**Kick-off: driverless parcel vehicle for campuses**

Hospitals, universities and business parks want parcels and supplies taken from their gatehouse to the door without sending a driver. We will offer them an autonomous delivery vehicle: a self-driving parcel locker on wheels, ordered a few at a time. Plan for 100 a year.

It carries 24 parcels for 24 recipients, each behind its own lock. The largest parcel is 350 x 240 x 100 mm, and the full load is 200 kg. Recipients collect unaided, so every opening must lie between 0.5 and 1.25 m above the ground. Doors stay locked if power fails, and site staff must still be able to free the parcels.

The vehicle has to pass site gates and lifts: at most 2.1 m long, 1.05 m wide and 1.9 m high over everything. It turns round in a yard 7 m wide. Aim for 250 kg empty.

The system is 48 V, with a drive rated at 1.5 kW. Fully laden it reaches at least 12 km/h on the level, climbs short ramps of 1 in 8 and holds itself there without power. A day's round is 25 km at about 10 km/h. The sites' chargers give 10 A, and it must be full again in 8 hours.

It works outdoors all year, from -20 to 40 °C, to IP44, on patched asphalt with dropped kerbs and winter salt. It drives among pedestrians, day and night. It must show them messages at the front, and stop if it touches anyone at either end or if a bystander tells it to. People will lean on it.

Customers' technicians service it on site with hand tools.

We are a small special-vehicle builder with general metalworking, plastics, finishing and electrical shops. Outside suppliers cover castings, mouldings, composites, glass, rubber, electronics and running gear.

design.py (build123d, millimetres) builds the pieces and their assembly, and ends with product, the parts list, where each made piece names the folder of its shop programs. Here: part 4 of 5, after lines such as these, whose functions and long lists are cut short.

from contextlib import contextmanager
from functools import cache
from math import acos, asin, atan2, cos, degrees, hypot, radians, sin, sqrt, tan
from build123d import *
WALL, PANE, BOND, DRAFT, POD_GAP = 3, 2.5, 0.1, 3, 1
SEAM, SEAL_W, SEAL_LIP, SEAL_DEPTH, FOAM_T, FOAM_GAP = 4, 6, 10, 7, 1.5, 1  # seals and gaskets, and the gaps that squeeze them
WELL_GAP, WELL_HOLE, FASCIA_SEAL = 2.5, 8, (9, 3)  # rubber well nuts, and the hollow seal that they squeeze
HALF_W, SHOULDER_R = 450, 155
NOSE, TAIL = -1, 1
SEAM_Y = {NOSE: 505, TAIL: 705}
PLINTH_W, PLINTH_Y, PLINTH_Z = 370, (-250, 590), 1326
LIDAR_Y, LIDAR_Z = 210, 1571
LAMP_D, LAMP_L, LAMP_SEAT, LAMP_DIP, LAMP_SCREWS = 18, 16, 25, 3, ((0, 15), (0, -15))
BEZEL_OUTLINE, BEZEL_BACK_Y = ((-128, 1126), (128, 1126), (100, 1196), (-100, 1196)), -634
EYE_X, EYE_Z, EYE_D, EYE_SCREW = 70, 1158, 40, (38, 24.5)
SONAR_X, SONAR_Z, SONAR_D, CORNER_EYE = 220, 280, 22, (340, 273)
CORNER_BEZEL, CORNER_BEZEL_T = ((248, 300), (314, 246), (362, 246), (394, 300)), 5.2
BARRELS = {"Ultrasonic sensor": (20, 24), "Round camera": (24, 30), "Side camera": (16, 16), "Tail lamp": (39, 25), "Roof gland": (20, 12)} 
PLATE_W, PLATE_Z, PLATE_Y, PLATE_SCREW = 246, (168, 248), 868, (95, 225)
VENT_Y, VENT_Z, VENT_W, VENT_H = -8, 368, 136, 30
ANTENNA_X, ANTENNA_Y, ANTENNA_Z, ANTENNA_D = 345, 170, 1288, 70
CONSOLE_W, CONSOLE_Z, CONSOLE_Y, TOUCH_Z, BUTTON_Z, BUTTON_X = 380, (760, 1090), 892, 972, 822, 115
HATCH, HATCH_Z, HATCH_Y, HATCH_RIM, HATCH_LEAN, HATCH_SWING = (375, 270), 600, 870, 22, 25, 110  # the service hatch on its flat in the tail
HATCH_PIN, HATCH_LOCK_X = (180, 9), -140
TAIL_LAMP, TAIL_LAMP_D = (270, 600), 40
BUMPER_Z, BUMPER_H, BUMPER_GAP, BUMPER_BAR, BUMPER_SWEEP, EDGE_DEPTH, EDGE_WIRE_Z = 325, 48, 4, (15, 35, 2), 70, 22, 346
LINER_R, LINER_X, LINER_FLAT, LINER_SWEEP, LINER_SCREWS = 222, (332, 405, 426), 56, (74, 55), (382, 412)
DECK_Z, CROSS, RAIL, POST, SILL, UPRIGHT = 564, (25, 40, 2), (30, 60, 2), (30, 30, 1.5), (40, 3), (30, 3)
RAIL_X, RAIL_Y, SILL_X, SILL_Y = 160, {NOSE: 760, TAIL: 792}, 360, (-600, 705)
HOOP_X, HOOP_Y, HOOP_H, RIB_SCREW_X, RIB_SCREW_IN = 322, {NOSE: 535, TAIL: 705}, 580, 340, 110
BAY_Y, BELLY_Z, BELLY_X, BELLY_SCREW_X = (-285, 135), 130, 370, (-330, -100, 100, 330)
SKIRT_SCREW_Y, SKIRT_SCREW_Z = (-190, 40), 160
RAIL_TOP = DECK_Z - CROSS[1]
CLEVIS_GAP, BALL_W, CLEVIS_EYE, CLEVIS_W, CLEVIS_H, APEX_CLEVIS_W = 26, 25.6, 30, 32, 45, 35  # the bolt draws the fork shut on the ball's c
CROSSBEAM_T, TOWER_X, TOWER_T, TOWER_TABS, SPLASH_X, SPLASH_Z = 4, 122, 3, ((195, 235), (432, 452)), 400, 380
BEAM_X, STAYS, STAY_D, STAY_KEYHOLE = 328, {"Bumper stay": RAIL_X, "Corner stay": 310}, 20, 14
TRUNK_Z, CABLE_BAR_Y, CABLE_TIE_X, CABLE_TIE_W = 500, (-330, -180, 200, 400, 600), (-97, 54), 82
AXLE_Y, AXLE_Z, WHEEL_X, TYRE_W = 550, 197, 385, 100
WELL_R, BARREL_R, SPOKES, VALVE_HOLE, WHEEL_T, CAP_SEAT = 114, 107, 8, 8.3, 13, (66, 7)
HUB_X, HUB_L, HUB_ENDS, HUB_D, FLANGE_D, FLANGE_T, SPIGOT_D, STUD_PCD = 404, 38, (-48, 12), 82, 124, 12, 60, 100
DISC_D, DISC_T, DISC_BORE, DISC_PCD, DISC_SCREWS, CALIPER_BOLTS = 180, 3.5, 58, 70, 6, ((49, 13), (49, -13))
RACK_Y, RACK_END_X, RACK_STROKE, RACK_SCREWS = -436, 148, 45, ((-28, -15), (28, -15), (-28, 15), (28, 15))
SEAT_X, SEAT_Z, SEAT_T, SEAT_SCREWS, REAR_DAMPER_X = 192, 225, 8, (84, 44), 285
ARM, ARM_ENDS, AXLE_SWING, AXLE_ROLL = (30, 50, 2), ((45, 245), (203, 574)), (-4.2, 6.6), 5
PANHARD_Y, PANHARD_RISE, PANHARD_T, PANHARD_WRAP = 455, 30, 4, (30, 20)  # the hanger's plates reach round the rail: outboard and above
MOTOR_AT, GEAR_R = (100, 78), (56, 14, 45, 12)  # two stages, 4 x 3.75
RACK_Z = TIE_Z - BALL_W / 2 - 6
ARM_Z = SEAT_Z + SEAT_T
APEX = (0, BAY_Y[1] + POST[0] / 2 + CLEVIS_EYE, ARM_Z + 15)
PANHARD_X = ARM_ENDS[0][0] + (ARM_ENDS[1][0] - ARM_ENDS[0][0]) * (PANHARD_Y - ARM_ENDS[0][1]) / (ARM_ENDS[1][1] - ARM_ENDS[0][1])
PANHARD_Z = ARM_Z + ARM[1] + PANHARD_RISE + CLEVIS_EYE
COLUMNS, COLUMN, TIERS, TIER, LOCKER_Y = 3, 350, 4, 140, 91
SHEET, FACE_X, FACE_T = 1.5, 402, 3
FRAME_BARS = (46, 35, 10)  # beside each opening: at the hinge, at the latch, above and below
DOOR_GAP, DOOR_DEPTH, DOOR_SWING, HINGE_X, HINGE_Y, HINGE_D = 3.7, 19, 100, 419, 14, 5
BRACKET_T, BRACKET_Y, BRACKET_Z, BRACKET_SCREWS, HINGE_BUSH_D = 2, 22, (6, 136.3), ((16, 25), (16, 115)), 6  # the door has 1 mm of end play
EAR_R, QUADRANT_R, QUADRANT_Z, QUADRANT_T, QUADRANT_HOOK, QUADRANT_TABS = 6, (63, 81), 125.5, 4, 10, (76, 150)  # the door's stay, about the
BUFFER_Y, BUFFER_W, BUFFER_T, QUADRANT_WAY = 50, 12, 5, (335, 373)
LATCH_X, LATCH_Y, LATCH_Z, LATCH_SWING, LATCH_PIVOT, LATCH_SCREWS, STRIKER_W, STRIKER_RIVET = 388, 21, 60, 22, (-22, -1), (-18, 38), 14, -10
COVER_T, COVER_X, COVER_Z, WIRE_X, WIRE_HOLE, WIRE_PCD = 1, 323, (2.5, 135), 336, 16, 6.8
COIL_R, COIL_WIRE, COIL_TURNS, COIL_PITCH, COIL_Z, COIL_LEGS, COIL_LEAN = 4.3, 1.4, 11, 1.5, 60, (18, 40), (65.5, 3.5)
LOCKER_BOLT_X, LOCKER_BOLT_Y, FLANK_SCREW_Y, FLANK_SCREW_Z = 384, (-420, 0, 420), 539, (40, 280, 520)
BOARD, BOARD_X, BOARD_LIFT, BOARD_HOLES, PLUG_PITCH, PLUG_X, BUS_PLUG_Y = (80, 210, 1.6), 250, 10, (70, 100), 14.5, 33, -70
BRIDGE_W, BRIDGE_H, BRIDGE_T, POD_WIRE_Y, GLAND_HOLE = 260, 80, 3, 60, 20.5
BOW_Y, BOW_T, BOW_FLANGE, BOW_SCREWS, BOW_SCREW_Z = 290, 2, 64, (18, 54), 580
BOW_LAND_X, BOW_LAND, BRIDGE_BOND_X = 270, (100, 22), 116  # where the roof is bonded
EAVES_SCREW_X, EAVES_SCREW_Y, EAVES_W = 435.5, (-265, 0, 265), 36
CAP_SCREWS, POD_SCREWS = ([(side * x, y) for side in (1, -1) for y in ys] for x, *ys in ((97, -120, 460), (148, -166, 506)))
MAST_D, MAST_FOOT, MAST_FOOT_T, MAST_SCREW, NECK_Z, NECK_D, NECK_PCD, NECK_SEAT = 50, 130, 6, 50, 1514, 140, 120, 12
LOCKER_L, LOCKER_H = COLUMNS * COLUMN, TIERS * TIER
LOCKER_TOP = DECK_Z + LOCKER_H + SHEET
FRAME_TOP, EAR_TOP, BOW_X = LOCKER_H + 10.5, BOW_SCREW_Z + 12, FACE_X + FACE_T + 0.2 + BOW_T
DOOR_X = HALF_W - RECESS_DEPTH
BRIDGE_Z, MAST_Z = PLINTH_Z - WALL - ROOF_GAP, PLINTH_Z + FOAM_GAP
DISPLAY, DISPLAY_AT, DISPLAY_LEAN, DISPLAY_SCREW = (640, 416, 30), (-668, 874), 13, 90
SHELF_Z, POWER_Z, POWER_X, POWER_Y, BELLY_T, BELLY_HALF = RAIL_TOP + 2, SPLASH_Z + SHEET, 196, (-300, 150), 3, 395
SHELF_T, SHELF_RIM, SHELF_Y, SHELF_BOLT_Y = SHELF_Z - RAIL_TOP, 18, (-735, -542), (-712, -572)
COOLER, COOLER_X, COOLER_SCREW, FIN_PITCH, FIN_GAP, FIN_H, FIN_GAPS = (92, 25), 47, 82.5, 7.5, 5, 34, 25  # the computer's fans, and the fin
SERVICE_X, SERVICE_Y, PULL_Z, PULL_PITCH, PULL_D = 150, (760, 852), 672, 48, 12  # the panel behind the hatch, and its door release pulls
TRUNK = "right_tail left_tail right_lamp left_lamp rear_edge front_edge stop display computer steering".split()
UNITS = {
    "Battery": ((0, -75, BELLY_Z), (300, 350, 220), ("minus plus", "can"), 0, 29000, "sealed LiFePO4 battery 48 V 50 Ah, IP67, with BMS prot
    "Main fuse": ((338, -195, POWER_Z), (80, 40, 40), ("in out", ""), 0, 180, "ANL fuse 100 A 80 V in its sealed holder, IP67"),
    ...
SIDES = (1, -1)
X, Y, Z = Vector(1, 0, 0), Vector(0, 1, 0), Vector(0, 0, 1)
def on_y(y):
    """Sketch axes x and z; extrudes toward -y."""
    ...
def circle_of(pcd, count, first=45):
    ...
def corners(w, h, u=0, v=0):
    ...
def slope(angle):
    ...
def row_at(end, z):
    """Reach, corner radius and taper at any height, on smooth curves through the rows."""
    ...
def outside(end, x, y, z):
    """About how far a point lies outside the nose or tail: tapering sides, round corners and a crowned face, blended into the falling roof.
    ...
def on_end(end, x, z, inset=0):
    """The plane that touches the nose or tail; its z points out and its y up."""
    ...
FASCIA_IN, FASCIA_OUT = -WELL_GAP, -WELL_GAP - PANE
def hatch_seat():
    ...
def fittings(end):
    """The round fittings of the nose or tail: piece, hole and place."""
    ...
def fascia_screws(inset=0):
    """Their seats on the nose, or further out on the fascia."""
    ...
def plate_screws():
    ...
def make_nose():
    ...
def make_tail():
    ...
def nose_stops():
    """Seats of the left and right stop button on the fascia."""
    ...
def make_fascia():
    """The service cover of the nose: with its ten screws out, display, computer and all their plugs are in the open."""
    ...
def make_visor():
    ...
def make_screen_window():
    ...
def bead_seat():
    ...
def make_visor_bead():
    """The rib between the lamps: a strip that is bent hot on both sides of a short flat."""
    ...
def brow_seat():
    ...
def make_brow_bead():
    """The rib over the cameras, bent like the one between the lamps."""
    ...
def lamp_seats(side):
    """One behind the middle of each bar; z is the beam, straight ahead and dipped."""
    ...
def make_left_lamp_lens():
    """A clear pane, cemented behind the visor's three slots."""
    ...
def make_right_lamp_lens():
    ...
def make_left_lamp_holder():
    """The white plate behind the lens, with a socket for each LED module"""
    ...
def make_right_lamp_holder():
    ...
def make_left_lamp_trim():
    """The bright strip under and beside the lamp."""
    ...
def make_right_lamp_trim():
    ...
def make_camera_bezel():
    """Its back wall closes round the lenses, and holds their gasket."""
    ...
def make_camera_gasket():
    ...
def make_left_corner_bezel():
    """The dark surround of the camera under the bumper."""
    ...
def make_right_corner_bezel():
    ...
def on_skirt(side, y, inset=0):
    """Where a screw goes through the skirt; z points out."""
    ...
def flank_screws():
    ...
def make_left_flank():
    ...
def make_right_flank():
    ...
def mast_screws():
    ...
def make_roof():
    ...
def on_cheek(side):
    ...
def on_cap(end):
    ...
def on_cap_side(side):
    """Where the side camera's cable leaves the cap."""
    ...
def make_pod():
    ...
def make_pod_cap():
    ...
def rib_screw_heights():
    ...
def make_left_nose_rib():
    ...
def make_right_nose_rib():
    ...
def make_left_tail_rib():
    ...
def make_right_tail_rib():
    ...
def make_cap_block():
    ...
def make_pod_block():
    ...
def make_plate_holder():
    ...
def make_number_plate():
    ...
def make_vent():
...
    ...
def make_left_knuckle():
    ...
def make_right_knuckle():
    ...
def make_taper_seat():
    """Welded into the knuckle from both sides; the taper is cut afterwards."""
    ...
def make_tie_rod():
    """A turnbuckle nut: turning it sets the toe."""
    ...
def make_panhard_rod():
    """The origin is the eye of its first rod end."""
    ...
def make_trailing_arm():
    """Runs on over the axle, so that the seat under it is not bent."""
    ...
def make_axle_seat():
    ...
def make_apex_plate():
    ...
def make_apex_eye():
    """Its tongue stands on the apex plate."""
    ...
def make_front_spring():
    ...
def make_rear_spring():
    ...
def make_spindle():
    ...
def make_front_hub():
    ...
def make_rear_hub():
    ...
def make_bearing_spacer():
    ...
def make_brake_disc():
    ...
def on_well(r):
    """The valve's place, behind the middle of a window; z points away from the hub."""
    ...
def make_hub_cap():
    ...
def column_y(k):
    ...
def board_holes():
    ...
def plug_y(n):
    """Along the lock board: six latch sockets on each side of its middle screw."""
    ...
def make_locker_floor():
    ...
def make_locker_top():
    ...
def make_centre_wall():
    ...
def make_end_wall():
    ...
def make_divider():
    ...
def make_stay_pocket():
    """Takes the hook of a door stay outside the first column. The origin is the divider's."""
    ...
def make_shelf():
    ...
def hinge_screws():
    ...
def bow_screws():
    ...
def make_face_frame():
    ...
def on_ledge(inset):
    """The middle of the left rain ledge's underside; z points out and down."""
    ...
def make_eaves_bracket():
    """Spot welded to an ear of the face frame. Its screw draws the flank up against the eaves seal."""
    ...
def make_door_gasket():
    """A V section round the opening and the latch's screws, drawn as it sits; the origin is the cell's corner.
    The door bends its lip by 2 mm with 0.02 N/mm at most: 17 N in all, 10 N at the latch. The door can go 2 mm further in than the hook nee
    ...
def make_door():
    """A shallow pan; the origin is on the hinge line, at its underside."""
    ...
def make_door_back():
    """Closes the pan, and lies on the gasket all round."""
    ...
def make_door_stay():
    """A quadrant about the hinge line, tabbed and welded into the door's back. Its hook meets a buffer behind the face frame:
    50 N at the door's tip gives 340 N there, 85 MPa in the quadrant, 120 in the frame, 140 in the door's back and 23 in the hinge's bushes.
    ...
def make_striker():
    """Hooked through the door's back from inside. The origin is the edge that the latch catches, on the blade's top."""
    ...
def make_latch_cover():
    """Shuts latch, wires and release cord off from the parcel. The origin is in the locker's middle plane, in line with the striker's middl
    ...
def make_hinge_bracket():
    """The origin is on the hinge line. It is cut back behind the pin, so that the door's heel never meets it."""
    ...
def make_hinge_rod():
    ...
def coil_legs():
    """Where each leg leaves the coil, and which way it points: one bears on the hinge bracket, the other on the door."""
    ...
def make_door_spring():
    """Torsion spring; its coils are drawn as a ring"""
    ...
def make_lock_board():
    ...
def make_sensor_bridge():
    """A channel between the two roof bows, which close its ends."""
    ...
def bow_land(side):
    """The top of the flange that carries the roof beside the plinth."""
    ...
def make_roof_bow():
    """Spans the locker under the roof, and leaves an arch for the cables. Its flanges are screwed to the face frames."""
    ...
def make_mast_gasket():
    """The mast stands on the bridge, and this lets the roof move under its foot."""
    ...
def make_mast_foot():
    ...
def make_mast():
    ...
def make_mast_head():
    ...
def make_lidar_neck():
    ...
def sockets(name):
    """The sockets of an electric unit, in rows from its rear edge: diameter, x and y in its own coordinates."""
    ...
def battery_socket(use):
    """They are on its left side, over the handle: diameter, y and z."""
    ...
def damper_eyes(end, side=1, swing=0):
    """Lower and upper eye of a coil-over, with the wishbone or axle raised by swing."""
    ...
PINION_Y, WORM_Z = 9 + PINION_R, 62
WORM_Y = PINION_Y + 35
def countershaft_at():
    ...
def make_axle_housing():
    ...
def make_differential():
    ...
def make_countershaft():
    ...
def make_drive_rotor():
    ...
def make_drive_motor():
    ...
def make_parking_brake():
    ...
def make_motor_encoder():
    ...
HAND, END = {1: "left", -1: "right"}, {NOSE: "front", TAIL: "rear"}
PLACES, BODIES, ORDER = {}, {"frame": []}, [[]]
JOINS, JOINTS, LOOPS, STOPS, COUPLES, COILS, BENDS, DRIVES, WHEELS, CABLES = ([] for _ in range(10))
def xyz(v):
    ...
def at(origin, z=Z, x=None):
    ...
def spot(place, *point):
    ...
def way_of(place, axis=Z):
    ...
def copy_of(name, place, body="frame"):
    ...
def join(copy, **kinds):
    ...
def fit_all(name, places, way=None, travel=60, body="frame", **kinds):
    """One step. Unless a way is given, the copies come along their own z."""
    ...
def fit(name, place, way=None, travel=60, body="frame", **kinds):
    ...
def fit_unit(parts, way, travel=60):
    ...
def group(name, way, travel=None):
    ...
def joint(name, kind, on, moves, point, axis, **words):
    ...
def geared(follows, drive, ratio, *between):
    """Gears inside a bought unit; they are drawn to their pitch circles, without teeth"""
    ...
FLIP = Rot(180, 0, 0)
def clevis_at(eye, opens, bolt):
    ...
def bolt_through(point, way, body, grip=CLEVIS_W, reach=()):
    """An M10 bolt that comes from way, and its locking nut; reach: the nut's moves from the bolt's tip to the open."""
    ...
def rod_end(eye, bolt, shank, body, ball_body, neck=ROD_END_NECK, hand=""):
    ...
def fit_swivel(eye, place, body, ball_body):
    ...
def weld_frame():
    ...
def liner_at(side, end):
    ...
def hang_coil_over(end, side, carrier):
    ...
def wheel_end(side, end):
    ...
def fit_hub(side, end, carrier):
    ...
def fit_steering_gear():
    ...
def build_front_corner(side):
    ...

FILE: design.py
def build_rear_axle():
    axle, centre = "rear axle", Vector(0, AXLE_Y, AXLE_Z)
    motor_at, lay_at = (at(centre + (0, *offset), X, Z) for offset in (MOTOR_AT, countershaft_at()))
    near, far = Vector(-RAIL_X, PANHARD_Y, PANHARD_Z), Vector(PANHARD_X, PANHARD_Y, PANHARD_Z)
    joint(axle, "ball", "frame", axle, APEX, X, range={"turn": AXLE_SWING, "tilt": [-AXLE_ROLL, AXLE_ROLL]})
    dampers = [hang_coil_over(TAIL, s, axle) for s in SIDES]
    STOPS.extend({"joint": axle + ".turn", "at": swing, "between": dampers[0]} for swing in AXLE_SWING)
    with group("Panhard rod", -Z, 300):
        fit("Panhard rod", at(near, X), Z, 60, "Panhard rod")
        rod_end(near, Y, X, "Panhard rod", "frame")
        rod_end(far, Y, -X, "Panhard rod", axle)
    bolt_through(near, Y, "frame", CLEVIS_GAP + 2 * PANHARD_T)
    joint("Panhard rod", "ball", "frame", "Panhard rod", near, X)
    LOOPS.append({"between": ["Panhard rod", axle], "at": xyz(far), "axis": xyz(Y), "type": "ball"})
    with group(axle, -Z, 300):
        _, motor, _, _, rotor, lay, differential, *shafts = fit_unit(
            [("Axle housing", Pos(centre), axle), ("Drive motor", motor_at, axle), ("Parking brake", motor_at, axle), ("Motor encoder", motor_at, axle), ("Drive rotor", motor_at, "drive rotor"),
             ("Countershaft", lay_at, "countershaft"), ("Differential", at(centre, X), "differential"), *[("Half shaft", wheel_end(s, TAIL), HAND[s] + " rear wheel") for s in SIDES]], Z)
        with group("trailing frame", Z, 200):
            apex = fit("Apex plate", Pos(0, 0, SEAT_Z), Z, 60, axle)
            fit_swivel(fit("Apex eye", at(APEX, X, Y), Z, 60, axle, weld=apex), at(APEX, X, Y), axle, "frame")
            for s in SIDES[::-1]:
                a, b = (Vector(s * x, y, ARM_Z + ARM[1] / 2) for x, y in ARM_ENDS)
                arm = fit("Trailing arm", at(a, b - a, Z.cross(b - a)), Z, 60, axle, weld=apex)
                seat = fit("Axle seat", at((s * SEAT_X, AXLE_Y, SEAT_Z + SEAT_T / 2), Z * s, X * s), -Z, 60, axle, weld=arm)
                fit("Clevis", clevis_at(damper_eyes(TAIL, s)[0], Z, X), Z, 60, axle, weld=seat)
            riser = fit("Panhard riser", Pos(far.X, far.Y, ARM_Z + ARM[1]), Z, 60, axle, weld=arm)
            fit("Clevis", clevis_at(far, Z, Y), Z, 60, axle, weld=riser)
        fit_all("Bolt M8x20", [Pos(x, y, ARM_Z) for s in SIDES for x, y in corners(*SEAT_SCREWS, s * SEAT_X, AXLE_Y)], body=axle)
        for s in SIDES:
            fit("Key", wheel_end(s, TAIL), -Y, 60, HAND[s] + " rear wheel")
            fit_hub(s, TAIL, axle)
    bolt_through(APEX, X, "frame", APEX_CLEVIS_W)
    bolt_through(far, Y, axle)
    for s in SIDES:
        bolt_through(damper_eyes(TAIL, s)[0], X * s, axle)
        joint(HAND[s] + " rear wheel", "hinge", axle, HAND[s] + " rear wheel", (s * WHEEL_X, AXLE_Y, AXLE_Z), X)
    for name, point in (("differential", centre), ("countershaft", lay_at.position), ("drive rotor", motor_at.position)):
        joint(name, "hinge", axle, name, point, X)
    DRIVES.append({"joint": "differential", "by": [motor, rotor], "rated": 68, "peak": 184, "speed": 1200, "brake": True})  # 4.8 N m rated and 13 peak x 15 x 0.945
    for s, shaft in zip(SIDES, shafts):
        geared(HAND[s] + " rear wheel", "differential", 1, shaft, differential)  # in a bend, the bevel gears let one wheel gain what the other loses
    geared("countershaft", "differential", -GEAR_R[0] / GEAR_R[1], lay, differential)
    geared("drive rotor", "countershaft", -GEAR_R[2] / GEAR_R[3], rotor, lay)


def fit_electrics(level, plate, way, end=0, screw_way=None):
    for x, y, name in units_on(level, end):
        if unit_screws(name):
            fit(name, Pos(x, y, level), way, 250)
            fit_all("Button screw M5x10", [at((x + u, y + v, level - plate), -Z) for u, v in unit_screws(name)], screw_way, 25)


def fit_service_panel():
    fit_electrics(SHELF_Z, SHELF_T, Y, TAIL, [Z * -60, Y * 200])
    places = [at((x, SERVICE_Y[0] + SHELF_T, z), Y, X) for x, z in pulls()]
    fit_all("Release pull", places, None, 150)
    fit_all("Jam nut M12", [place * Pos(0, 0, -SHELF_T) * FLIP for place in places], None, 30)


def fill_nose():
    """Through the opening behind the fascia, once the leads from locker and roof hang down in it."""
    with group("computer tray", [Z * 40, Y * -400]):
        fit("Computer shelf", Pos())
        fit_all("Computer fan", [Pos(x, y, RAIL_TOP) for x, y in coolers()], -Z)
        fit_all("Tapping screw 4.2x13", [Pos(x, y, SHELF_Z) for x, y in cooler_screws()])
        fit_electrics(SHELF_Z, SHELF_T, Z, NOSE)
    fit_all("Bolt M8x16", [Pos(x, y, SHELF_Z) for x, y in shelf_bolts()], [Z * 120, Y * -350])
    fit("Display", Location(display_plane()), -Y, 300)
    for s in SIDES:
        fit_all("Button screw M5x10", [at((s * HOOP_X, *on_display(k * DISPLAY_SCREW, -15)), X * s) for k in SIDES], None, 130)


def fit_battery_bay():
    home, under = Pos(UNITS["Battery"][0]), BELLY_Z - BELLY_T
    with group("battery tray", -Z, 300):
        plate = fit("Belly plate", Pos())
        fit("Battery stop", home, weld=plate)
        fit_all("Clinch nut M8", [Pos(x, y, under) * FLIP for x, y in battery_bolts()], press=plate)
        fit_electrics(BELLY_Z, BELLY_T, Z)
    fit_all("Bolt M8x16", [at((x, y, under), -Z) for x in BELLY_SCREW_X[1:-1] for y in BAY_Y])
    fit("Battery", home, X, 600)
    fit_all("Bolt M8x16", [Pos(x, y, BELLY_Z + 4) for x, y in battery_bolts()], [Z * 30, X * 300])
    for s in SIDES:
        fit("Skirt rail", at((0, sum(BAY_Y) / 2, 0), Z, X * s), -Z)
        fit_all("Bolt M8x20", [at((s * BELLY_SCREW_X[-1], y, under - BELLY_T), -Z) for y in BAY_Y])


def locker_side(side):
    return at((0, LOCKER_Y, DECK_Z), Z, X * side)


def eaves_places(side):
    return [at((0, LOCKER_Y + y, 0), Z, X * side) for y in EAVES_SCREW_Y]


def door_number(side, column, tier):
    return (side < 0) * COLUMNS * TIERS + column * TIERS + tier + 1


def latch_place(side, column, tier):
    return locker_side(side) * Pos(0, column_y(column + 1) - LATCH_Y, tier * TIER)


def fit_latch(side, column, tier, cover, swung):
    """It goes in under its loose cover, with the door open. Its screws go in from the front, where the door hides them."""
    base, out, bolt = latch_place(side, column, tier), X * side, f"latch {door_number(side, column, tier)}"
    lock = base * Pos(LATCH_X, 0, LATCH_Z)
    case, hook = fit_unit([("Latch", lock), ("Latch bolt", lock, bolt)], [Y * (-28 * side), out * 150])
    ORDER[-1][-1]["aside"] = {cover: xyz(Y * (-60 * side)), **swung}
    fit_all("Latch screw", [at(spot(base, FACE_X + FACE_T, 0, LATCH_Z + v), out) for v in LATCH_SCREWS])
    ORDER[-1][-1]["aside"] = swung
    joint(bolt, "hinge", "frame", bolt, spot(lock, LATCH_PIVOT[0], 0, LATCH_PIVOT[1]), Y * -side, range=[0, LATCH_SWING])
    DRIVES.append({"joint": bolt, "by": [case, hook], "rated": 1, "peak": 2, "speed": 110})
    (x, y), z = wire_way(column, tier + 1), tier * TIER + LATCH_Z + 30
    plug, high = plug_y(column * TIERS + tier), LOCKER_H + 40 + 5 * tier
    wire(3, *[spot(locker_side(side), *p) for p in ((LATCH_X - 32, y, z), (x, y, z), (x, y, high), (BOARD_X + PLUG_X, plug, high), (BOARD_X + PLUG_X, plug, LOCKER_H + BOARD_LIFT + BOARD[2]))])
    return bolt, hook


def wire_way(column, n):
    """Place n of the five in a column's grommets; the release cord has the first."""
    u, v = circle_of(WIRE_PCD, TIERS + 1, 0)[n]
    return WIRE_X + u, column_y(column + 1) - LATCH_Y + v


def hang_door(side, column, tier, frame):
    """Door, spring and hinge are put together on the bench. The stay is hooked in first; two screws, reached with the door open, hold the hinge."""
    out, door, base = X * side, f"door {door_number(side, column, tier)}", latch_place(side, column, tier)
    lock, cover = base * Pos(LATCH_X, 0, LATCH_Z), fit("Latch cover", base, [Z * 40, Y * (-20 * side), out * 150])
    ORDER[-1][-1]["turn"] = {"at": xyz(spot(base, 0, LATCH_Y - FRAME_BARS[1], COVER_Z[0])), "axis": xyz(out), "angle": 75}
    hinge, low, back_x = locker_side(side) * Pos(HINGE_X, column_y(column) + HINGE_Y, tier * TIER), SHEET + 1, DOOR_X - DOOR_DEPTH
    gasket = fit("Door gasket", locker_side(side) * at((FACE_X + FACE_T, column_y(column), tier * TIER), X, Y), glue=frame)
    buffer = fit("Stay buffer", hinge * Pos(FACE_X - HINGE_X, BUFFER_Y, QUADRANT_Z - 1), [out * -10, Z * -40, out * 100], glue=frame)
    with group(door, [out * 5, Y * (80 * side), out * 150]):
        leaf = fit("Door", hinge * Pos(0, 0, low), out, 60, door)
        with group(door + " back", -out, 60):
            back = fit("Door back", hinge * at((back_x - HINGE_X, 0, low), X, Y), -out, 60, door, weld=leaf)  # laser welded
            quadrant = fit("Door stay", hinge * Pos(0, 0, QUADRANT_Z), -out, 60, door, weld=back)
            striker = fit("Striker", lock, out, 60, door)
            fit("Striker rivet", at(spot(lock, back_x - LATCH_X, 0, STRIKER_RIVET), -out), None, 40, door)
        for place in (Pos(0, 0, low + SHEET), Pos(0, 0, low + TIER - DOOR_GAP - SHEET) * FLIP):
            fit("Hinge bush", hinge * place, [way_of(place) * 10, out * -40], body=door, press=leaf)
        spring = fit("Door spring", hinge * Pos(0, 0, COIL_Z), Y * -side)
        fit("Hinge bracket", hinge, [out * -20, Y * (-90 * side)])
        pin = fit("Hinge rod", hinge, Z, 150)
        fit("Push nut", hinge * Pos(0, 0, low - 0.1) * FLIP, None, 20, clamp=pin)
    ORDER[-1][-1]["turn"] = {"at": xyz(spot(hinge, 1.5, -2, 0)), "axis": xyz(-Z), "angle": 42}
    fit_all("Hinge screw", [at(spot(hinge, FACE_X + FACE_T + BRACKET_T - HINGE_X, y, z), out) for y, z in BRACKET_SCREWS])
    ORDER[-1][-1]["aside"] = swung = dict.fromkeys(BODIES[door], xyz(out * 700))  # the door is swung open
    bolt, hook = fit_latch(side, column, tier, cover, swung)
    joint(door, "hinge", "frame", door, hinge.position, -Z, range=[0, DOOR_SWING], after={bolt: LATCH_SWING}, holds_by=[hook, striker])
    STOPS.append({"joint": door, "at": DOOR_SWING, "between": [quadrant, buffer]})
    BENDS.append([gasket, back])
    tips = [xyz(spot(hinge, *leg.offset(length).origin)) for leg, length in zip(coil_legs(), COIL_LEGS)]
    COILS.append({"copy": spring, "from": ["frame", tips[0]], "to": [door, tips[1]]})


def fit_grommet(side, column, tier, sheet):
    place = locker_side(side) * Pos(WIRE_X, column_y(column + 1) - LATCH_Y, tier * TIER)
    fit("Grommet", place, [Z * 20, Y * (-40 * side), X * (150 * side)], snap=sheet)


def build_locker():
    with group("locker", Z, 800):
        floor, walls, decks, faces, ledges = fit("Locker floor", locker_side(1), Z), {}, {}, {}, {}
        for s in SIDES:
            fit_all("Clinch nut M8", [locker_side(s) * Pos(LOCKER_BOLT_X, y, SHEET) for y in LOCKER_BOLT_Y], press=floor)  # clinched: the sheet flows into their groove
        spine = fit("Centre wall", at((0, LOCKER_Y, DECK_Z), X, Y), Z, weld=floor)  # stitch welded; the flanges are spot welded
        for s in SIDES:
            walls[s] = fit_all("Divider", [locker_side(s) * Pos(0, column_y(k), 0) for k in range(COLUMNS)], X * s, 450, weld=floor)
            walls[s] = [*walls[s], fit("End wall", locker_side(s) * Pos(0, column_y(COLUMNS), 0), X * s, 450, weld=floor)]
            for tier in range(TIERS - 1, 0, -1):
                for k, shelf in enumerate(fit_all("Shelf", [locker_side(s) * Pos(0, column_y(k), tier * TIER) for k in range(COLUMNS)], X * s, 450)):
                    join(shelf, weld=walls[s][k : k + 2])
                    decks[s, k, tier] = shelf
        with group("locker top", Z, 60):
            top = fit("Locker top", locker_side(1) * Pos(0, 0, LOCKER_H), Z, weld=[spine, *walls[1], *walls[-1]])
            fit_all("Standoff M3x10", [locker_side(s) * Pos(BOARD_X + u, v, LOCKER_H) for s in SIDES for u, v in board_holes()], -Z, press=top)  # clinched
        for s in SIDES:
            face = locker_side(s) * at((FACE_X, 0, 0), X, Y)
            with group(HAND[s] + " face frame", X * s, 60):
                frame = fit("Face frame", face, weld=[floor, top, *walls[s], *[shelf for key, shelf in decks.items() if key[0] == s]])
                ledges[s] = fit_all("Eaves bracket", eaves_places(s), X * s, weld=frame)
                for d, spots in ((4, hinge_screws()), (5, flank_screws()), (6, bow_screws())):
                    fit_all(f"Clinch nut M{d}", [face * Pos(u, v, 0) * FLIP for u, v in spots], press=frame)  # clinched
            faces[s] = face, frame
        for s, (face, frame) in faces.items():
            for k in range(COLUMNS):
                for tier in range(TIERS):
                    fit_grommet(s, k, tier + 1, decks.get((s, k, tier + 1), top))
                    hang_door(s, k, tier, frame)
            fit_all("Flank mount", [face * Pos(u, v, FACE_T) for u, v in flank_screws()])
            fit_all("Stay pocket", [locker_side(s) * Pos(0, column_y(0), tier * TIER) for tier in range(TIERS)], Y * -s, glue=walls[s][0])
            for place, bracket in zip(eaves_places(s), ledges[s]):
                fit("Well nut", place * Location(on_ledge(WALL + WELL_GAP)), press=bracket)
            board = locker_side(s) * Pos(BOARD_X, 0, LOCKER_H + BOARD_LIFT)
            fit("Lock board", board, Z, 220)
            fit_all("Button screw M3x6", [board * Pos(u, v, BOARD[2]) for u, v in board_holes()], Z, 220)
    for s in SIDES:
        fit_all("Bolt M8x12", [at((s * LOCKER_BOLT_X, LOCKER_Y + y, DECK_Z - SILL[1]), -Z) for y in LOCKER_BOLT_Y], [Z * -25, X * (200 * s)])


def fit_barrel(name, plane, shell, depth=WALL):
    """A round fitting from outside, and its nut from inside."""
    fit(name, Location(plane.offset(BOND)), None, 100, glue=shell)  # bedded on butyl sealant, which lets it out again
    fit(f"Ring nut M{BARRELS[name][0]}", Location(plane.offset(-depth)) * FLIP, None, 35)


def fit_fascia():
    """It goes on when everything behind it is plugged in."""
    with group("fascia", -Y, 400):
        fascia = fit("Fascia", Pos(), -Y)
        rim, seam = (fit(name, Pos(), -Y, 300, glue=fascia) for name in ("Visor bond", "Window bond"))
        with group("visor", -Y, 300):
            visor = fit("Visor", Pos(), -Y, glue=[rim, seam])
            fit("Visor bead", Location(bead_seat().offset(WALL)), -Y, 100, glue=visor)
            for s in SIDES:
                fit(HAND[s].title() + " lamp lens", Pos(), Y, 300, glue=visor)
                fit(HAND[s].title() + " lamp trim", Pos(), -Y, 200, glue=visor)
        fit("Screen window", Pos(), -Y, 300, glue=seam)
        fit("Brow bead", Location(brow_seat().offset(WALL)), -Y, 250, glue=fascia)
        for s in SIDES:
            fit(HAND[s].title() + " lamp holder", Pos(), Y, 300, glue=fascia)
            seats = [Location(seat) for seat in lamp_seats(s)]
            fit_all("Lamp module", seats, -way_of(seats[0]), 300)
            fit_all("Tapping screw 2.9x9.5", [seat * Pos(u, v, -2) * FLIP for seat in seats for u, v in LAMP_SCREWS], None, 300)
        bezel = fit("Camera bezel", Pos(), -Y, 250, glue=fascia)
        back = at((0, BEZEL_BACK_Y, EYE_Z), -Y, X)
        fit("Camera gasket", back * Pos(0, 0, FOAM_GAP - FOAM_T), Y, 150, glue=bezel)
        fit("Camera bar", back, Y, 150)
        fit_all("Tapping screw 2.9x9.5", [back * Pos(s * EYE_SCREW[0], EYE_SCREW[1], -2) * FLIP for s in SIDES], None, 150)
        for seat in nose_stops():
            rim = [seat.from_local_coords((x, y, FASCIA_OUT)) for x, y in circle_of(34, 24)]
            fit("Stop button", Location(seat.offset(BOND)), None, 100, glue=fascia)  # bedded on butyl sealant
            fit("Panel nut", Location(seat.offset(-PANE - BOND - max(outside(NOSE, *point) for point in rim))) * FLIP)
        fit("Fascia seal", Pos(), Y, 350, glue=fascia)
    for place in fascia_screws(FASCIA_OUT):
        fit("Fascia screw", Location(place))


def dress_nose(shell):
    for place in fascia_screws():
        fit("Well nut", Location(place), press=shell)
    fit("Plate holder", Pos(), -Y, glue=shell)
    fit("Number plate", Location(on_y(2 - PLATE_Y)))
    fit_all("Tapping screw 4.2x13", [at((x, 2 - SHEET - PLATE_Y, z), -Y) for x, z in plate_screws()])


def on_console(x, z, depth=0):
    return at((x, CONSOLE_Y - depth, z), Y, -X)


def dress_tail(shell):
    with group("console", Y, 100):
        console = fit("Console", Pos(), Y, glue=shell)
        fit("Screen gasket", on_console(0, TOUCH_Z, WALL + FOAM_T), -Y, glue=console)
        fit("Touch screen", on_console(0, TOUCH_Z, WALL + FOAM_GAP), -Y)
        fit_all("Tapping screw 4.2x13", [on_console(x, z, WALL + FOAM_GAP + 14) * FLIP for x, z in touch_screws()])
        fit("Speaker", on_console(BUTTON_X, BUTTON_Z, WALL), -Y, glue=console)
        for name, x in (("Stop button", 0), ("Charging socket", -BUTTON_X)):
            fit(name, on_console(x, BUTTON_Z))
            fit("Panel nut", on_console(x, BUTTON_Z, WALL) * FLIP)
    fit("Tail louvre", Pos(), Y, glue=shell)
    seat = Location(hatch_seat())
    frame, lid, lock = fit_unit([("Hatch frame", seat), ("Hatch lid", seat, "hatch"), ("Hatch lock", seat * Pos(HATCH_LOCK_X, 0, 0), "hatch lock")], Y)
    join(frame, glue=shell)
    joint("hatch", "hinge", "frame", "hatch", spot(seat, HATCH_PIN[0], 0, HATCH_PIN[1]), Z, range=[0, HATCH_SWING], after={"hatch lock": 90}, holds_by=[lock, frame])
    joint("hatch lock", "hinge", "hatch", "hatch lock", spot(seat, HATCH_LOCK_X, 0, 0), Y, range=[0, 90], holds_by=[lock, lid])


def fit_end(end):
    name = "tail" if end > 0 else "nose"
    with group(name, Y * end, 400):
        shell = fit(name.title(), Pos(), Y * end)
        for s in SIDES:
            rib = fit(f"{HAND[s].title()} {name} rib", Pos(), Y * -end, 100, glue=shell)
            fit_all("Insert M6", [at((s * RIB_SCREW_X, end * HOOP_Y[end], z), Y * -end) for z in rib_screw_heights()], press=rib)  # knurled and melted in
        for piece, _, place in fittings(end):
            rim = [place.from_local_coords((x, y, -WALL)) for x, y in circle_of(BARRELS[piece][0] + 8, 24)]
            seat, lift = shell, 0
            if piece == "Round camera":
                seat, lift = fit(HAND[SIDES[place.origin.X < 0]].title() + " corner bezel", Pos(), -Y, glue=shell), CORNER_BEZEL_T
            fit_barrel(piece, place.offset(lift), seat, lift + 2 * WALL + BOND + max(outside(end, *point) for point in rim))
        (dress_tail if end > 0 else dress_nose)(shell)
        fit(name.title() + " seal", Pos(), Y * -end, glue=shell)
    fit_all("Button screw M6x10", [at((s * RIB_SCREW_X, end * (HOOP_Y[end] - UPRIGHT[1]), z), Y * -end) for s in SIDES for z in rib_screw_heights()])
    place, face = at((0, end * row_at(end, BUMPER_Z)[0], BUMPER_Z), Z, X * -end), RAIL_Y[end] + CROSSBEAM_T + CROSS[1]
    with group(END[end] + " bumper", Y * end, 200):
        bar = fit("Bumper bar", place, Z)
        for piece, x in STAYS.items():
            fit_all(piece, [at((s * x, end * face, BUMPER_Z), Y * end, X * s) for s in SIDES], Y * -end, 150, weld=bar)
        fit("Contact edge", place, Y * end, 200, glue=bar)
    fit_all("Cap screw M8x16", [at((x, end * (face - CROSS[2]), z), Y * -end) for x, z in stay_holes()], [Y * (-65 * end), Z * -400])


def fit_flank(side):
    with group(HAND[side] + " flank", X * side, 100):
        flank = fit(HAND[side].title() + " flank", Pos(), X * side)
        vent = at((side * (HALF_W - WALL), VENT_Y, VENT_Z), X * side, Y)
        fit("Vent", vent, X * -side, glue=flank)
        fit("Fan", vent * Pos(0, 0, -20), X * -side)
        fit("Fan guard", vent * Pos(0, 0, -30), X * -side)
        fit_all("Tapping screw 2.9x19", [vent * Pos(20 * k, 20 * k, -31.5) * FLIP for k in SIDES])
    fit_all("Flank screw", [at((side * DOOR_X, LOCKER_Y + y, DECK_Z + z), X * side) for y, z in flank_screws()])
    fit_all("Eaves screw", [place * Location(on_ledge(0)) for place in eaves_places(side)])
    fit_all("Tapping screw 4.2x9.5", [Location(on_skirt(side, y)) for y in SKIRT_SCREW_Y])


def fit_lidar():
    head = Pos(0, LIDAR_Y, LIDAR_Z)
    with group("lidar", Z, 60):
        neck = fit("Lidar neck", Pos(0, LIDAR_Y, NECK_Z))
        for s, pin in zip(SIDES, ("Dowel", "Diamond pin")):
            fit(pin, head * Pos(30 * s, 0, -6), press=neck)
        base, *_, rotor = fit_unit([("Lidar base", head), ("Lidar window", head), ("Lidar lid", head), ("Lidar rotor", head, "lidar rotor")], Z)
        fit("Button screw M6x16", head * Pos(0, 0, -8) * FLIP, None, 80)
    fit_all("Cap screw M5x20", [Pos(x, LIDAR_Y + y, NECK_Z + NECK_SEAT) for x, y in circle_of(NECK_PCD, 3, 90)], None, 150)
    joint("lidar rotor", "hinge", "frame", "lidar rotor", head.position, Z)
    DRIVES.append({"joint": "lidar rotor", "by": [base, rotor], "rated": 0.02, "peak": 0.05, "speed": 3600})


def fit_pod():
    under = PLINTH_Z - WALL
    for name, eye, places, lug, screws in (("Pod cap", "Round camera", map(on_cap, SIDES), "Cap block", CAP_SCREWS), ("Pod", "Side camera", map(on_cheek, SIDES), "Pod block", POD_SCREWS)):
        with group(name.lower(), Z, 250):
            shell = fit(name, Pos())
            for x, y in screws:
                seat = at((x, y, PLINTH_Z), Z, X * x)
                fit("Insert M6", seat * FLIP, press=fit(lug, seat, -Z, glue=shell))  # the insert is melted in
            for place in places:
                fit_barrel(eye, place, shell)
            if name == "Pod":
                fit("Pod seal", Pos(), Z, 200, glue=shell)
            else:
                for s in SIDES:
                    fit("Pod grommet", Location(on_cap_side(s)), snap=shell)
    fit_all("Wide washer M6", [Pos(x, y, under) * FLIP for x, y in CAP_SCREWS + POD_SCREWS], None, 250)
    fit_all("Button screw M6x12", [Pos(x, y, under - 1.6) * FLIP for x, y in CAP_SCREWS + POD_SCREWS], None, 250)


def fit_roof():
    """Bows, roof, mast and pod lift off as one, after eight screws behind the flanks: the lock boards are reached with all doors shut."""
    under = BRIDGE_Z - BRIDGE_T
    with group("roof", Z, 250):
        bridge = fit("Sensor bridge", Pos())
        fit_all("Standoff M6x10", [Pos(x, y, under) for x, y in mast_screws()], -Z, 100, press=bridge)  # the mast stands on these; clinched
        bows = [fit("Roof bow", at((0, LOCKER_Y + s * BOW_Y, 0), Z, X * s), Y * s, weld=bridge) for s in SIDES]
        beads = fit_all("Bridge bond", [Pos(s * BRIDGE_BOND_X, LOCKER_Y, BRIDGE_Z) for s in SIDES], glue=bridge)
        for bow, place in zip(bows, PLACES["Roof bow"]):
            beads = beads + fit_all("Bow bond", [place * Location(bow_land(s)) * Pos(0, BOW_LAND[1] / 2 + BOW_T, 0) for s in SIDES], Z, glue=bow)
        roof = fit("Roof", Pos(), Z, 200, glue=beads)
        fit_all("Eaves seal", [at((0, (SEAM_Y[TAIL] - SEAM_Y[NOSE]) / 2, 0), Z, X * s) for s in SIDES], -Z, glue=roof)
        fit_all("Roof gland", [Pos(0, y, PLINTH_Z) for y in (LIDAR_Y, POD_WIRE_Y)])
        fit_all("Ring nut M20", [Pos(0, y, PLINTH_Z - WALL) * FLIP for y in (LIDAR_Y, POD_WIRE_Y)], None, 220)
        for s in SIDES:
            place = at((s * ANTENNA_X, ANTENNA_Y, ANTENNA_Z), Z, X * s)
            fit("Antenna", place, Z, 100, glue=fit("Antenna base", place, Z, 100, glue=roof))
        fit("Mast gasket", Pos(0, LIDAR_Y, PLINTH_Z), glue=roof)
        with group("mast", Z, 60):
            foot = fit("Mast foot", Pos(0, LIDAR_Y, MAST_Z))
            fit("Mast head", Pos(0, LIDAR_Y, NECK_Z - 8), weld=fit("Mast", Pos(0, LIDAR_Y, MAST_Z + MAST_FOOT_T), weld=foot))
        fit_all("Button screw M6x12", [Pos(x, y, MAST_Z + MAST_FOOT_T) for x, y in mast_screws()], None, 100)
        fit_pod()
        fit_lidar()
    for s in SIDES:
        fit_all("Button screw M6x10", [at((s * BOW_X, LOCKER_Y + y, DECK_Z + z), X * s) for y, z in bow_screws()])


def fit_wheel(side, end):
    place, wheel = wheel_end(side, end), f"{HAND[side]} {END[end]} wheel"
    with group(wheel, X * side, 150):
        rim = fit("Wheel", place, body=wheel)
        valve = place * Location(on_well(BARREL_R - 0.3))
        fit("Tyre valve", valve, -way_of(valve), 15, wheel)
        fit("Valve nut", place * Location(on_well(WELL_R)), body=wheel)
        WHEELS.append([wheel, fit("Tyre", place, None, 120, wheel, press=rim)])  # levered over the flange, and held on the bead seats by its air
    for name, z in (("Washer M10", 13), ("Lock nut M10", 15)):
        fit_all(name, [place * Pos(u, v, z) for u, v in circle_of(STUD_PCD, 4)], body=wheel)
    fit("Hub cap", place, body=wheel, press=rim)


def wire(d, *spots, colour="black", bend=4):
    """A cable along straight runs, with bends of so many diameters. A spot is a point on the frame, or (body, point)."""
    spots = [(s[0], Vector(s[1])) if isinstance(s, tuple) and isinstance(s[0], str) else ("frame", Vector(s)) for s in spots]
    runs = [b[1] - a[1] for a, b in zip(spots, spots[1:])]
    through = [(*spots[0], runs[0])]
    for (body, point), a, b in zip(spots[1:], runs, runs[1:]):
        back = min(max(bend * d * slope(a.get_angle(b) / 2), 2 * d), 0.49 * a.length + 0.4 * a.length * (a is runs[0]), 0.49 * b.length + 0.4 * b.length * (b is runs[-1]))
        through += [(body, point - a.normalized() * back, a), (body, point + b.normalized() * back, b)]
    CABLES.append({"d": d, "finish": colour + " rubber", "through": [[body, xyz(point), xyz(way.normalized())] for body, point, way in through + [(*spots[-1], runs[-1])]]})


def socket(name, use, rise):
    """The way from a socket of an electric unit up to the height rise."""
    place, (l, _, h), *_ = UNITS[name]
    if name == "Battery":
        _, y, z = battery_socket(use)
        points = [Vector(place) + (x, y, z) for x in (l / 2 + 8, POWER_X - 10)]
    else:
        points = [Vector(place) + (*sockets(name)[use][1:], h + 8)]
    return [*points, Vector(points[-1].X, points[-1].Y, rise)]


def onward(points, **moves):
    """The points, and one more for each coordinate that is given, in turn."""
    for axis, value in moves.items():
        points = [*points, Vector(*[value if axis == name else c for name, c in zip("xyz", points[-1])])]
    return points


def trunk(use, y):
    """From a socket of the vehicle controller along the inside of the right rail to y."""
    n = TRUNK.index(use)
    return onward(socket("Vehicle controller", use, 452 - 8.5 * n), x=CABLE_TIE_X[0] + (n - 4.5) * 8.1, z=TRUNK_Z, y=y)


def over_locker(name, use, lane=0):
    """From the computer shelf up the locker's front, and onto its top."""
    return onward(onward(socket(name, use, 680 + 10 * lane), y=-466 - 8 * lane, z=1160 + 8 * lane), y=-300)


def lay_power():
    vcu, driver, box, minus = "Vehicle controller", "Motor controller", "Fuse box", "Minus bar"
    for d, colour, z, start, end in (
            (8, "red", 470, ("Battery", "plus"), ("Main fuse", "in")), (8, "red", 626, ("Isolator", "out"), (box, "in")), (8, "red", 554, ("Contactor", "out"), (driver, "plus")),
            (8, "black", 450, ("Battery", "minus"), (minus, "in")), (8, "black", 514, (minus, "drive"), (driver, "minus")),
            (3, "red", 475, ("Precharge relay", "out"), (driver, "precharge")), (5, "black", 556, (minus, "converter"), ("Converter", "minus")),
            (8, "red", 240, ("Converter", "out_plus"), (vcu, "plus")), (8, "black", 240, ("Converter", "out_minus"), (vcu, "minus")),
            (4, "black", 402, ("Battery", "can"), (vcu, "battery")), (4, "black", 540, (vcu, "driver"), (driver, "can")), (4, "black", 535, (vcu, "contactor"), ("Contactor", "coil")),
            (4, "black", 530, (vcu, "precharge"), ("Precharge relay", "coil")), (6, "black", 250, (vcu, "brake"), ("Brake actuator", "supply"))):
        wire(d, *socket(*start, z), *socket(*end, z)[::-1], colour=colour)
    # between the bay and the service panel: over a rail, and along the trunk in lane x
    for d, x, over, high, start, end in ((8, 68, 546, 626, ("Main fuse", "out"), ("Isolator", "in")), (8, 56, 544, 638, ("Contactor", "in"), (box, "out")),
                                         (3, 44, 532, 600, ("Precharge relay", "in"), (box, "precharge")), (5, 18, 546, 612, ("Converter", "plus"), (box, "converter"))):
        run, back = socket(*start, over), onward(socket(*end, high), y=SERVICE_Y[0] - 3 * d)
        slant = [(x + (60 if run[0].X > 0 else -60), run[0].Y - 25 * (run[0].X < 0), over), (x, run[0].Y + 50, TRUNK_Z)]
        wire(d, *run, *slant, (x, back[-1].Y, TRUNK_Z), *[(x, back[-1].Y, high)] * (abs(x - back[-1].X) > 4 * d), *back[::-1], colour="red")
    for run, colour, dx in ((onward(socket(box, "charge", 606), y=850, x=-150, z=BUTTON_Z - 90), "red", -4),
                            (onward(onward(socket(minus, "charge", 538), x=32, z=TRUNK_Z, y=722), z=BUTTON_Z - 60), "black", 4)):
        wire(5, *onward(onward(run, y=800), x=dx - BUTTON_X, z=BUTTON_Z, y=CONSOLE_Y - 26), colour=colour)
    run = onward(onward(socket(vcu, "pilot", 356), x=-61, y=0, z=TRUNK_Z), y=722)
    wire(4, *onward(run, z=BUTTON_Z + 6, x=-BUTTON_X, y=CONSOLE_Y - 26))
    y, z = AXLE_Y + MOTOR_AT[0], AXLE_Z + MOTOR_AT[1]
    for n, (use, d, x, top) in enumerate((("brake", 4, -75, 48), ("u", 8, 92, 76), ("v", 8, 110, 76), ("w", 8, 128, 76), ("encoder", 4, 203, 26))):
        run = onward(socket(driver, use, 516 - 2 * d), y=200 + 22 * n, z=440, x=x)
        wire(d, *run, ("rear axle", (x, y - 90, 420)), ("rear axle", (x, y, 400)), ("rear axle", (x, y, z + top)), colour="orange" if d > 4 else "black")
    wire(8, *onward(trunk("steering", RACK_Y + WORM_Y), x=50, z=RACK_Z + WORM_Z + 34))
    wire(8, *onward(trunk("computer", -490), z=650), *socket("Computer", "supply", 650)[::-1])
    y, z = on_display(-120, -DISPLAY[2])
    wire(5, *onward(trunk("display", -498), z=z, y=y))
    wire(6, *onward(socket("Computer", "display", z), y=y))


def lay_hoses():
    for k, s in enumerate(SIDES):
        knuckle_body, y, caliper_x = HAND[s] + " knuckle", 82, s * (HUB_X - HUB_L - DISC_T - 20)
        run = onward(socket("Brake actuator", HAND[s] + "_front", 405 - 10 * k), x=s * 95, y=-680, z=AXLE_Z)
        wire(6, *run, (knuckle_body, (s * 300, -AXLE_Y - y, AXLE_Z)), (knuckle_body, (caliper_x, -AXLE_Y - y, AXLE_Z)), colour="grey")
        run = onward(socket("Brake actuator", HAND[s] + "_rear", 450 - 10 * k), x=s * 20, y=170)
        wire(6, *run, *[("rear axle", p) for p in ((s * 110, 280, 310), (s * 260, AXLE_Y - y, AXLE_Z), (caliper_x, AXLE_Y - y, AXLE_Z))], colour="grey")


def lay_release_cords():
    """One cord and one pull a column, with a nipple under each latch's lever. From the locker's top on they run in sheaths"""
    for s in SIDES:
        for k in range(COLUMNS):
            start = spot(locker_side(s), *wire_way(k, 0), LATCH_Z + 3)
            run = onward([start], z=LOCKER_TOP + 85, x=pull_x(s, k), y=HOOP_Y[TAIL] + 4)
            wire(2, *onward(run, z=PULL_Z, y=SERVICE_Y[0] + SHELF_T - 20), colour="white", bend=14)

def lay_harness():
    """The looms are tied to the frame and the locker's top every 200 mm; only the ties between the rails are drawn"""
    lay_power()
    lay_hoses()
    lay_release_cords()
    wire(4, *onward(trunk("stop", 748), z=BUTTON_Z - 30, x=0), (0, 820, BUTTON_Z), (0, CONSOLE_Y - 40, BUTTON_Z), colour="yellow")
    # from the tail's stop button over the locker to the nose's left one, and on to the right one
    left, right = nose_stops()
    wire(4, (6, CONSOLE_Y - 40, BUTTON_Z), (6, 790, BUTTON_Z), (6, 790, 1195), (6, 640, 1195), (255, 640, 1195), (255, -580, 1195),
         *[left.from_local_coords((5, 0, z)) for z in (-65, -40)], colour="yellow")
    wire(4, *[left.from_local_coords((-5, 0, z)) for z in (-40, -65)], (235, -580, 1195), (-235, -580, 1195), *[right.from_local_coords((0, 0, z)) for z in (-65, -40)], colour="yellow")
    for end in SIDES:
        run, y = onward([*trunk(END[end] + "_edge", end * 600 + 80), Vector(-97, end * 660 + 80, 478)], y=end * (RAIL_Y[end] + 20)), end * (row_at(end, BUMPER_Z)[0] + BUMPER_GAP)
        wire(4, *run, (0, y - end * 50, EDGE_WIRE_Z), (0, y, EDGE_WIRE_Z), colour="yellow")
        gland, eye = Vector(0, POD_WIRE_Y + 3.5 * end, 1160), on_cap(end)
        wire(3, *onward([*over_locker("Computer", END[end] + "_eye"), gland], z=1380), *[(45, LIDAR_Y, 1380)] * (end > 0), eye.offset(-80).origin, eye.offset(-30).origin)
    for k, s in enumerate(SIDES[::-1]):
        hand = HAND[s] + "_"
        lamps = lamp_seats(s)
        wire(4, *onward(trunk(hand + "lamp", -490 + 8 * k), z=590, x=s * 300, y=-600), *[lamps[0].from_local_coords((-4 * s, 0, z)) for z in (-60, -18)])
        for a, b in zip(lamps, lamps[1:]):
            ends = [a.from_local_coords((4 * s, 0, -18)), b.from_local_coords((-4 * s, 0, -18))]
            wire(3, *onward(ends[:1], y=ends[1].Y + 25), *onward(ends[1:], y=ends[1].Y + 25)[::-1])
        lamp = on_end(TAIL, s * TAIL_LAMP[0], TAIL_LAMP[1])
        wire(4, *onward(trunk(hand + "tail", 714), z=TAIL_LAMP[1], x=s * 255), lamp.offset(-70).origin, lamp.offset(-25).origin)
        wire(3, *onward(socket("Vehicle controller", hand + "fan", VENT_Z), x=s * (HALF_W - WALL - 25), y=VENT_Y - 25))
        wire(3, *onward(onward(socket("Computer", hand + "fan", 623), y=SHELF_Y[0] - 18, z=RAIL_TOP - 12, x=s * COOLER_X), y=coolers()[0][1] - COOLER[0] / 2))
        # over the locker: antennas, lock boards, cheek cameras
        for name, dy in (("Computer", -2.5), ("Router", 2.5)):
            run = [*over_locker(name, hand + "antenna", 2 * (dy > 0)), Vector(s * (120 + dy), -240, 1180)]
            wire(4, *onward(onward(run, y=ANTENNA_Y + dy, z=1225, x=s * (ANTENNA_X - 15)), z=ANTENNA_Z))
        plug = spot(locker_side(s), BOARD_X - PLUG_X, BUS_PLUG_Y, LOCKER_H + BOARD_LIFT + BOARD[2])
        wire(5, *over_locker("Computer", hand + "board"), (plug.X, plug.Y, 1160), plug)
        eye = on_cheek(s).offset(-16).origin
        wire(3, *onward([*over_locker("Computer", hand + "cheek"), Vector(s * 3.5, POD_WIRE_Y, 1160)], z=eye.Z), (s * 70, eye.Y, eye.Z), eye)
        # down the nose to the corner cameras and front sensors, and under the locker to the rear ones
        eye = on_end(NOSE, s * CORNER_EYE[0], CORNER_EYE[1], -CORNER_BEZEL_T)
        wire(3, *onward(socket("Computer", hand + "corner", 630), y=-740, x=s * 208, z=296), (s * 250, -778, 296), eye.offset(-52).origin, eye.offset(-30).origin)
        front, rear = (on_end(end, s * SONAR_X, SONAR_Z) for end in (NOSE, TAIL))
        run = onward(socket("Sonar controller", hand + "front", 585), y=-748, **({"x": SONAR_X} if k else {}), z=SONAR_Z)
        wire(3, *run, front.offset(-50).origin, front.offset(-24).origin)
        run = onward(socket("Sonar controller", hand + "rear", 606 - 6 * k), y=-466 - 6 * k, x=78 + 8 * k, z=TRUNK_Z)
        wire(3, *onward(run, y=RAIL_Y[TAIL] - 10, z=SONAR_Z), rear.offset(-55).origin, rear.offset(-24).origin)
    for use, name, z in (("inertial", "Inertial unit", 640), ("sonar", "Sonar controller", 650), ("router", "Router", 640)):
        wire(4, *socket("Computer", use, z), *socket(name, "data", z)[::-1])
    wire(6, *over_locker("Computer", "lidar"), (-13, -240, 1140), (0, LIDAR_Y, 1140), (0, LIDAR_Y, NECK_Z + 4), (0, LIDAR_Y + 28, LIDAR_Z - 20), (0, LIDAR_Y + 28, LIDAR_Z))
    wire(4, *onward(onward(socket("Computer", "cameras", 705), y=-560, z=EYE_Z), y=BEZEL_BACK_Y + 24))
    for lane, (use, d, x, z, depth) in enumerate((("touch", 6, 65, TOUCH_Z, FOAM_GAP + 34), ("speaker", 3, BUTTON_X, BUTTON_Z, 22))):
        wire(d, *onward([*over_locker("Computer", use, lane), Vector(x, 780, 1160 + 8 * lane)], z=z, y=CONSOLE_Y - WALL - depth))


def lay_out():
    weld_frame()
    build_rear_axle()
    fit_steering_gear()
    for s in SIDES:
        build_front_corner(s)
    fit_electrics(POWER_Z, SHEET, [Z * 30, X * 300])
    fit_battery_bay()
    fit_service_panel()
    ties = [join(copy_of("Cable tie", bar * Pos(x, 0, 0)), tie=f"Cable bar-{n}") for n, bar in enumerate(PLACES["Cable bar"], 1) for x in CABLE_TIE_X]
    ORDER[-1].append({"put": ties, "in_place": "tied"})
    for s in SIDES:
        for end in SIDES:
            fit("Wheel liner", liner_at(s, end), [Z * -30, X * (200 * s)])
            fit_all("Tapping screw 4.2x9.5", [liner_at(s, end) * Pos(x, 0, -2) * FLIP for x in LINER_SCREWS], None, 30)
    fit_end(NOSE)
    fit_end(TAIL)
    build_locker()
    fit_roof()
    fill_nose()
    fit_fascia()
    for s in SIDES:
        fit_flank(s)
    for end in (NOSE, TAIL):
        for s in SIDES:
            fit_wheel(s, end)
    lay_harness()


# ---------------------------------------------------------------- The list of pieces
WHITE = "#e9edf3 plastic"
TRANSAXLE = "transaxle 48 V 1500 W: brushless motor with encoder and 16 N m spring brake with hand release, 15:1 gearbox with differential, half shafts of 42CrMo4 quenched and tempered"
STEERING = "steering rack with servo motor 12 V 250 W, 18:1 worm gearbox and absolute angle sensor"
DAMPER, ROD_END = "coil-over damper, 275 mm between 10 mm ball eyes", "wide-angle rod end M12 for an M10 bolt, 27 degrees each way"
BALL_JOINT = "bolt-on suspension ball joint with a 22 mm ball and a 1:8 taper stud, 14 mm, M10"
SWIVEL = "sealed spherical plain bearing GE 15, 26 x 9, with wide-angle spacers for an M10 bolt"
LATCH, LIDAR = "locker hook latch with gear motor 12 V 6 W, return spring, release lever and door switch", "16-line lidar 12 V 8 W with its spindle motor"
ACCESS_HATCH = "access hatch 375 x 270 with a sealed, hinged lid and a keyed cam lock"


def made(material, finish, *names):
    return {name: {"folder": name.lower().replace(" ", "_"), "material": material, "finish": finish} for name in names}


def bought(what, finish, grams, *threads, **words):
    return {"bought": what, "finish": finish, "grams": grams, **({"threads": threads} if threads else {}), **words}


def thread(d, start, end, male=False, pitch=None):
    return {"male": male, "d": d, "pitch": pitch or PITCH[d], "from": xyz(start), "to": xyz(end)}


def barrel(name):
    return thread(BARRELS[name][0], (0, 0, 0), (0, 0, -BARRELS[name][1]), True, 1.5)


def copies(name, piece):
    return [place * piece for place in PLACES[name]]


if __name__ == "__main__":
    lay_out()
    assembly = Compound(children=[
        *copies("Nose", make_nose()),  # Nose
        *copies("Tail", make_tail()),  # Tail
        *copies("Left flank", make_left_flank()),  # Left flank
        *copies("Right flank", make_right_flank()),  # Right flank
        *copies("Roof", make_roof()),  # Roof
        *copies("Pod", make_pod()),  # Pod
        *copies("Fascia", make_fascia()),  # Fascia
        *copies("Pod cap", make_pod_cap()),  # Pod cap
        *copies("Visor", make_visor()),  # Visor
        *copies("Visor bead", make_visor_bead()),  # Visor bead
        *copies("Brow bead", make_brow_bead()),  # Brow bead
        *copies("Screen window", make_screen_window()),  # Screen window
        *copies("Left lamp lens", make_left_lamp_lens()),  # Left lamp lens
        *copies("Right lamp lens", make_right_lamp_lens()),  # Right lamp lens
        *copies("Left lamp holder", make_left_lamp_holder()),  # Left lamp holder
        *copies("Right lamp holder", make_right_lamp_holder()),  # Right lamp holder
        *copies("Left lamp trim", make_left_lamp_trim()),  # Left lamp trim
        *copies("Right lamp trim", make_right_lamp_trim()),  # Right lamp trim
        *copies("Camera bezel", make_camera_bezel()),  # Camera bezel
        *copies("Left corner bezel", make_left_corner_bezel()),  # Left corner bezel
        *copies("Right corner bezel", make_right_corner_bezel()),  # Right corner bezel
        *copies("Console", make_console()),  # Console
        *copies("Tail louvre", make_tail_louvre()),  # Tail louvre
        *copies("Vent", make_vent()),  # Vent
        *copies("Cap block", make_cap_block()),  # Cap block
        *copies("Pod block", make_pod_block()),  # Pod block
        *copies("Left nose rib", make_left_nose_rib()),  # Left nose rib
        *copies("Right nose rib", make_right_nose_rib()),  # Right nose rib
        *copies("Left tail rib", make_left_tail_rib()),  # Left tail rib
        *copies("Right tail rib", make_right_tail_rib()),  # Right tail rib
        *copies("Plate holder", make_plate_holder()),  # Plate holder
        *copies("Antenna base", make_antenna_base()),  # Antenna base
        *copies("Wheel liner", make_wheel_liner()),  # Wheel liner
        *copies("Main rail", make_main_rail()),  # Main rail
        *copies("Cross member", make_cross_member()),  # Cross member
        *copies("Sill", make_sill()),  # Sill
        *copies("Upright", make_upright()),  # Upright
        *copies("Hoop bar", make_hoop_bar()),  # Hoop bar
        *copies("Bay hanger", make_bay_hanger()),  # Bay hanger
        *copies("Bay beam", make_bay_beam()),  # Bay beam
        *copies("Pivot beam", make_pivot_beam()),  # Pivot beam
        *copies("Pivot brace", make_pivot_brace()),  # Pivot brace
        *copies("Panhard hanger", make_panhard_hanger()),  # Panhard hanger
        *copies("Panhard riser", make_panhard_riser()),  # Panhard riser
        *copies("Bulkhead", make_bulkhead()),  # Bulkhead
        *copies("Tower web", make_tower_web()),  # Tower web
        *copies("Splash guard", make_splash_guard()),  # Splash guard
        *copies("Cable bar", make_cable_bar()),  # Cable bar
        *copies("Crossbeam", make_crossbeam()),  # Crossbeam
        *copies("Bumper beam", make_bumper_beam()),  # Bumper beam
        *copies("Clevis", make_clevis()),  # Clevis
        *copies("Apex clevis", make_apex_clevis()),  # Apex clevis
        *copies("Liner bracket", make_liner_bracket()),  # Liner bracket
        *copies("Computer shelf", make_computer_shelf()),  # Computer shelf
        *copies("Service panel", make_service_panel()),  # Service panel
        *copies("Power shelf", make_power_shelf()),  # Power shelf
        *copies("Display arm", make_display_arm()),  # Display arm
        *copies("Wishbone hoop", make_wishbone_hoop()),  # Wishbone hoop
        *copies("Pivot sleeve", make_pivot_sleeve()),  # Pivot sleeve
        *copies("Wishbone eye", make_wishbone_eye()),  # Wishbone eye
        *copies("Trailing arm", make_trailing_arm()),  # Trailing arm
        *copies("Axle seat", make_axle_seat()),  # Axle seat
        *copies("Apex plate", make_apex_plate()),  # Apex plate
        *copies("Apex eye", make_apex_eye()),  # Apex eye
        *copies("Bumper stay", make_bumper_stay()),  # Bumper stay
        *copies("Corner stay", make_corner_stay()),  # Corner stay
        *copies("Lower arm", make_lower_arm()),  # Lower arm
        *copies("Left knuckle", make_left_knuckle()),  # Left knuckle
        *copies("Right knuckle", make_right_knuckle()),  # Right knuckle
        *copies("Taper seat", make_taper_seat()),  # Taper seat
        *copies("Spindle", make_spindle()),  # Spindle
        *copies("Bumper bar", make_bumper_bar()),  # Bumper bar
        *copies("Pivot pin", make_pivot_pin()),  # Pivot pin
        *copies("Tie rod", make_tie_rod()),  # Tie rod
        *copies("Panhard rod", make_panhard_rod()),  # Panhard rod
        *copies("Bearing spacer", make_bearing_spacer()),  # Bearing spacer
        *copies("Rear hub", make_rear_hub()),  # Rear hub
        *copies("Pivot bush", make_pivot_bush()),  # Pivot bush
        *copies("Front spring", make_front_spring()),  # Front spring
        *copies("Rear spring", make_rear_spring()),  # Rear spring
        *copies("Brake disc", make_brake_disc()),  # Brake disc
        *copies("Hinge rod", make_hinge_rod()),  # Hinge rod
        *copies("Door spring", make_door_spring()),  # Door spring
        *copies("Front hub", make_front_hub()),  # Front hub
        *copies("Hub cap", make_hub_cap()),  # Hub cap
        *copies("Mast foot", make_mast_foot()),  # Mast foot
        *copies("Mast", make_mast()),  # Mast
        *copies("Mast head", make_mast_head()),  # Mast head
        *copies("Lidar neck", make_lidar_neck()),  # Lidar neck
        *copies("Belly plate", make_belly_plate()),  # Belly plate
        *copies("Battery stop", make_battery_stop()),  # Battery stop
        *copies("Skirt rail", make_skirt_rail()),  # Skirt rail
        *copies("Locker floor", make_locker_floor()),  # Locker floor
        *copies("Locker top", make_locker_top()),  # Locker top
        *copies("Centre wall", make_centre_wall()),  # Centre wall
        *copies("Divider", make_divider()),  # Divider
        *copies("End wall", make_end_wall()),  # End wall
        *copies("Stay pocket", make_stay_pocket()),  # Stay pocket
        *copies("Shelf", make_shelf()),  # Shelf
        *copies("Face frame", make_face_frame()),  # Face frame
        *copies("Eaves bracket", make_eaves_bracket()),  # Eaves bracket
        *copies("Sensor bridge", make_sensor_bridge()),  # Sensor bridge
        *copies("Roof bow", make_roof_bow()),  # Roof bow
        *copies("Door", make_door()),  # Door
        *copies("Door back", make_door_back()),  # Door back
        *copies("Door stay", make_door_stay()),  # Door stay
        *copies("Striker", make_striker()),  # Striker
        *copies("Hinge bracket", make_hinge_bracket()),  # Hinge bracket
        *copies("Latch cover", make_latch_cover()),  # Latch cover
        *copies("Number plate", make_number_plate()),  # Number plate
        *copies("Door gasket", make_door_gasket()),  # Door gasket
        *copies("Camera gasket", make_camera_gasket()),  # Camera gasket
        *copies("Screen gasket", make_screen_gasket()),  # Screen gasket
        *copies("Mast gasket", make_mast_gasket()),  # Mast gasket
        *copies("Lock board", make_lock_board()),  # Lock board
        *copies("Axle housing", make_axle_housing()),  # Axle housing
        *copies("Drive motor", make_drive_motor()),  # Drive motor
        *copies("Parking brake", make_parking_brake()),  # Parking brake
        *copies("Motor encoder", make_motor_encoder()),  # Motor encoder
        *copies("Drive rotor", make_drive_rotor()),  # Drive rotor
        *copies("Countershaft", make_countershaft()),  # Countershaft
        *copies("Differential", make_differential()),  # Differential
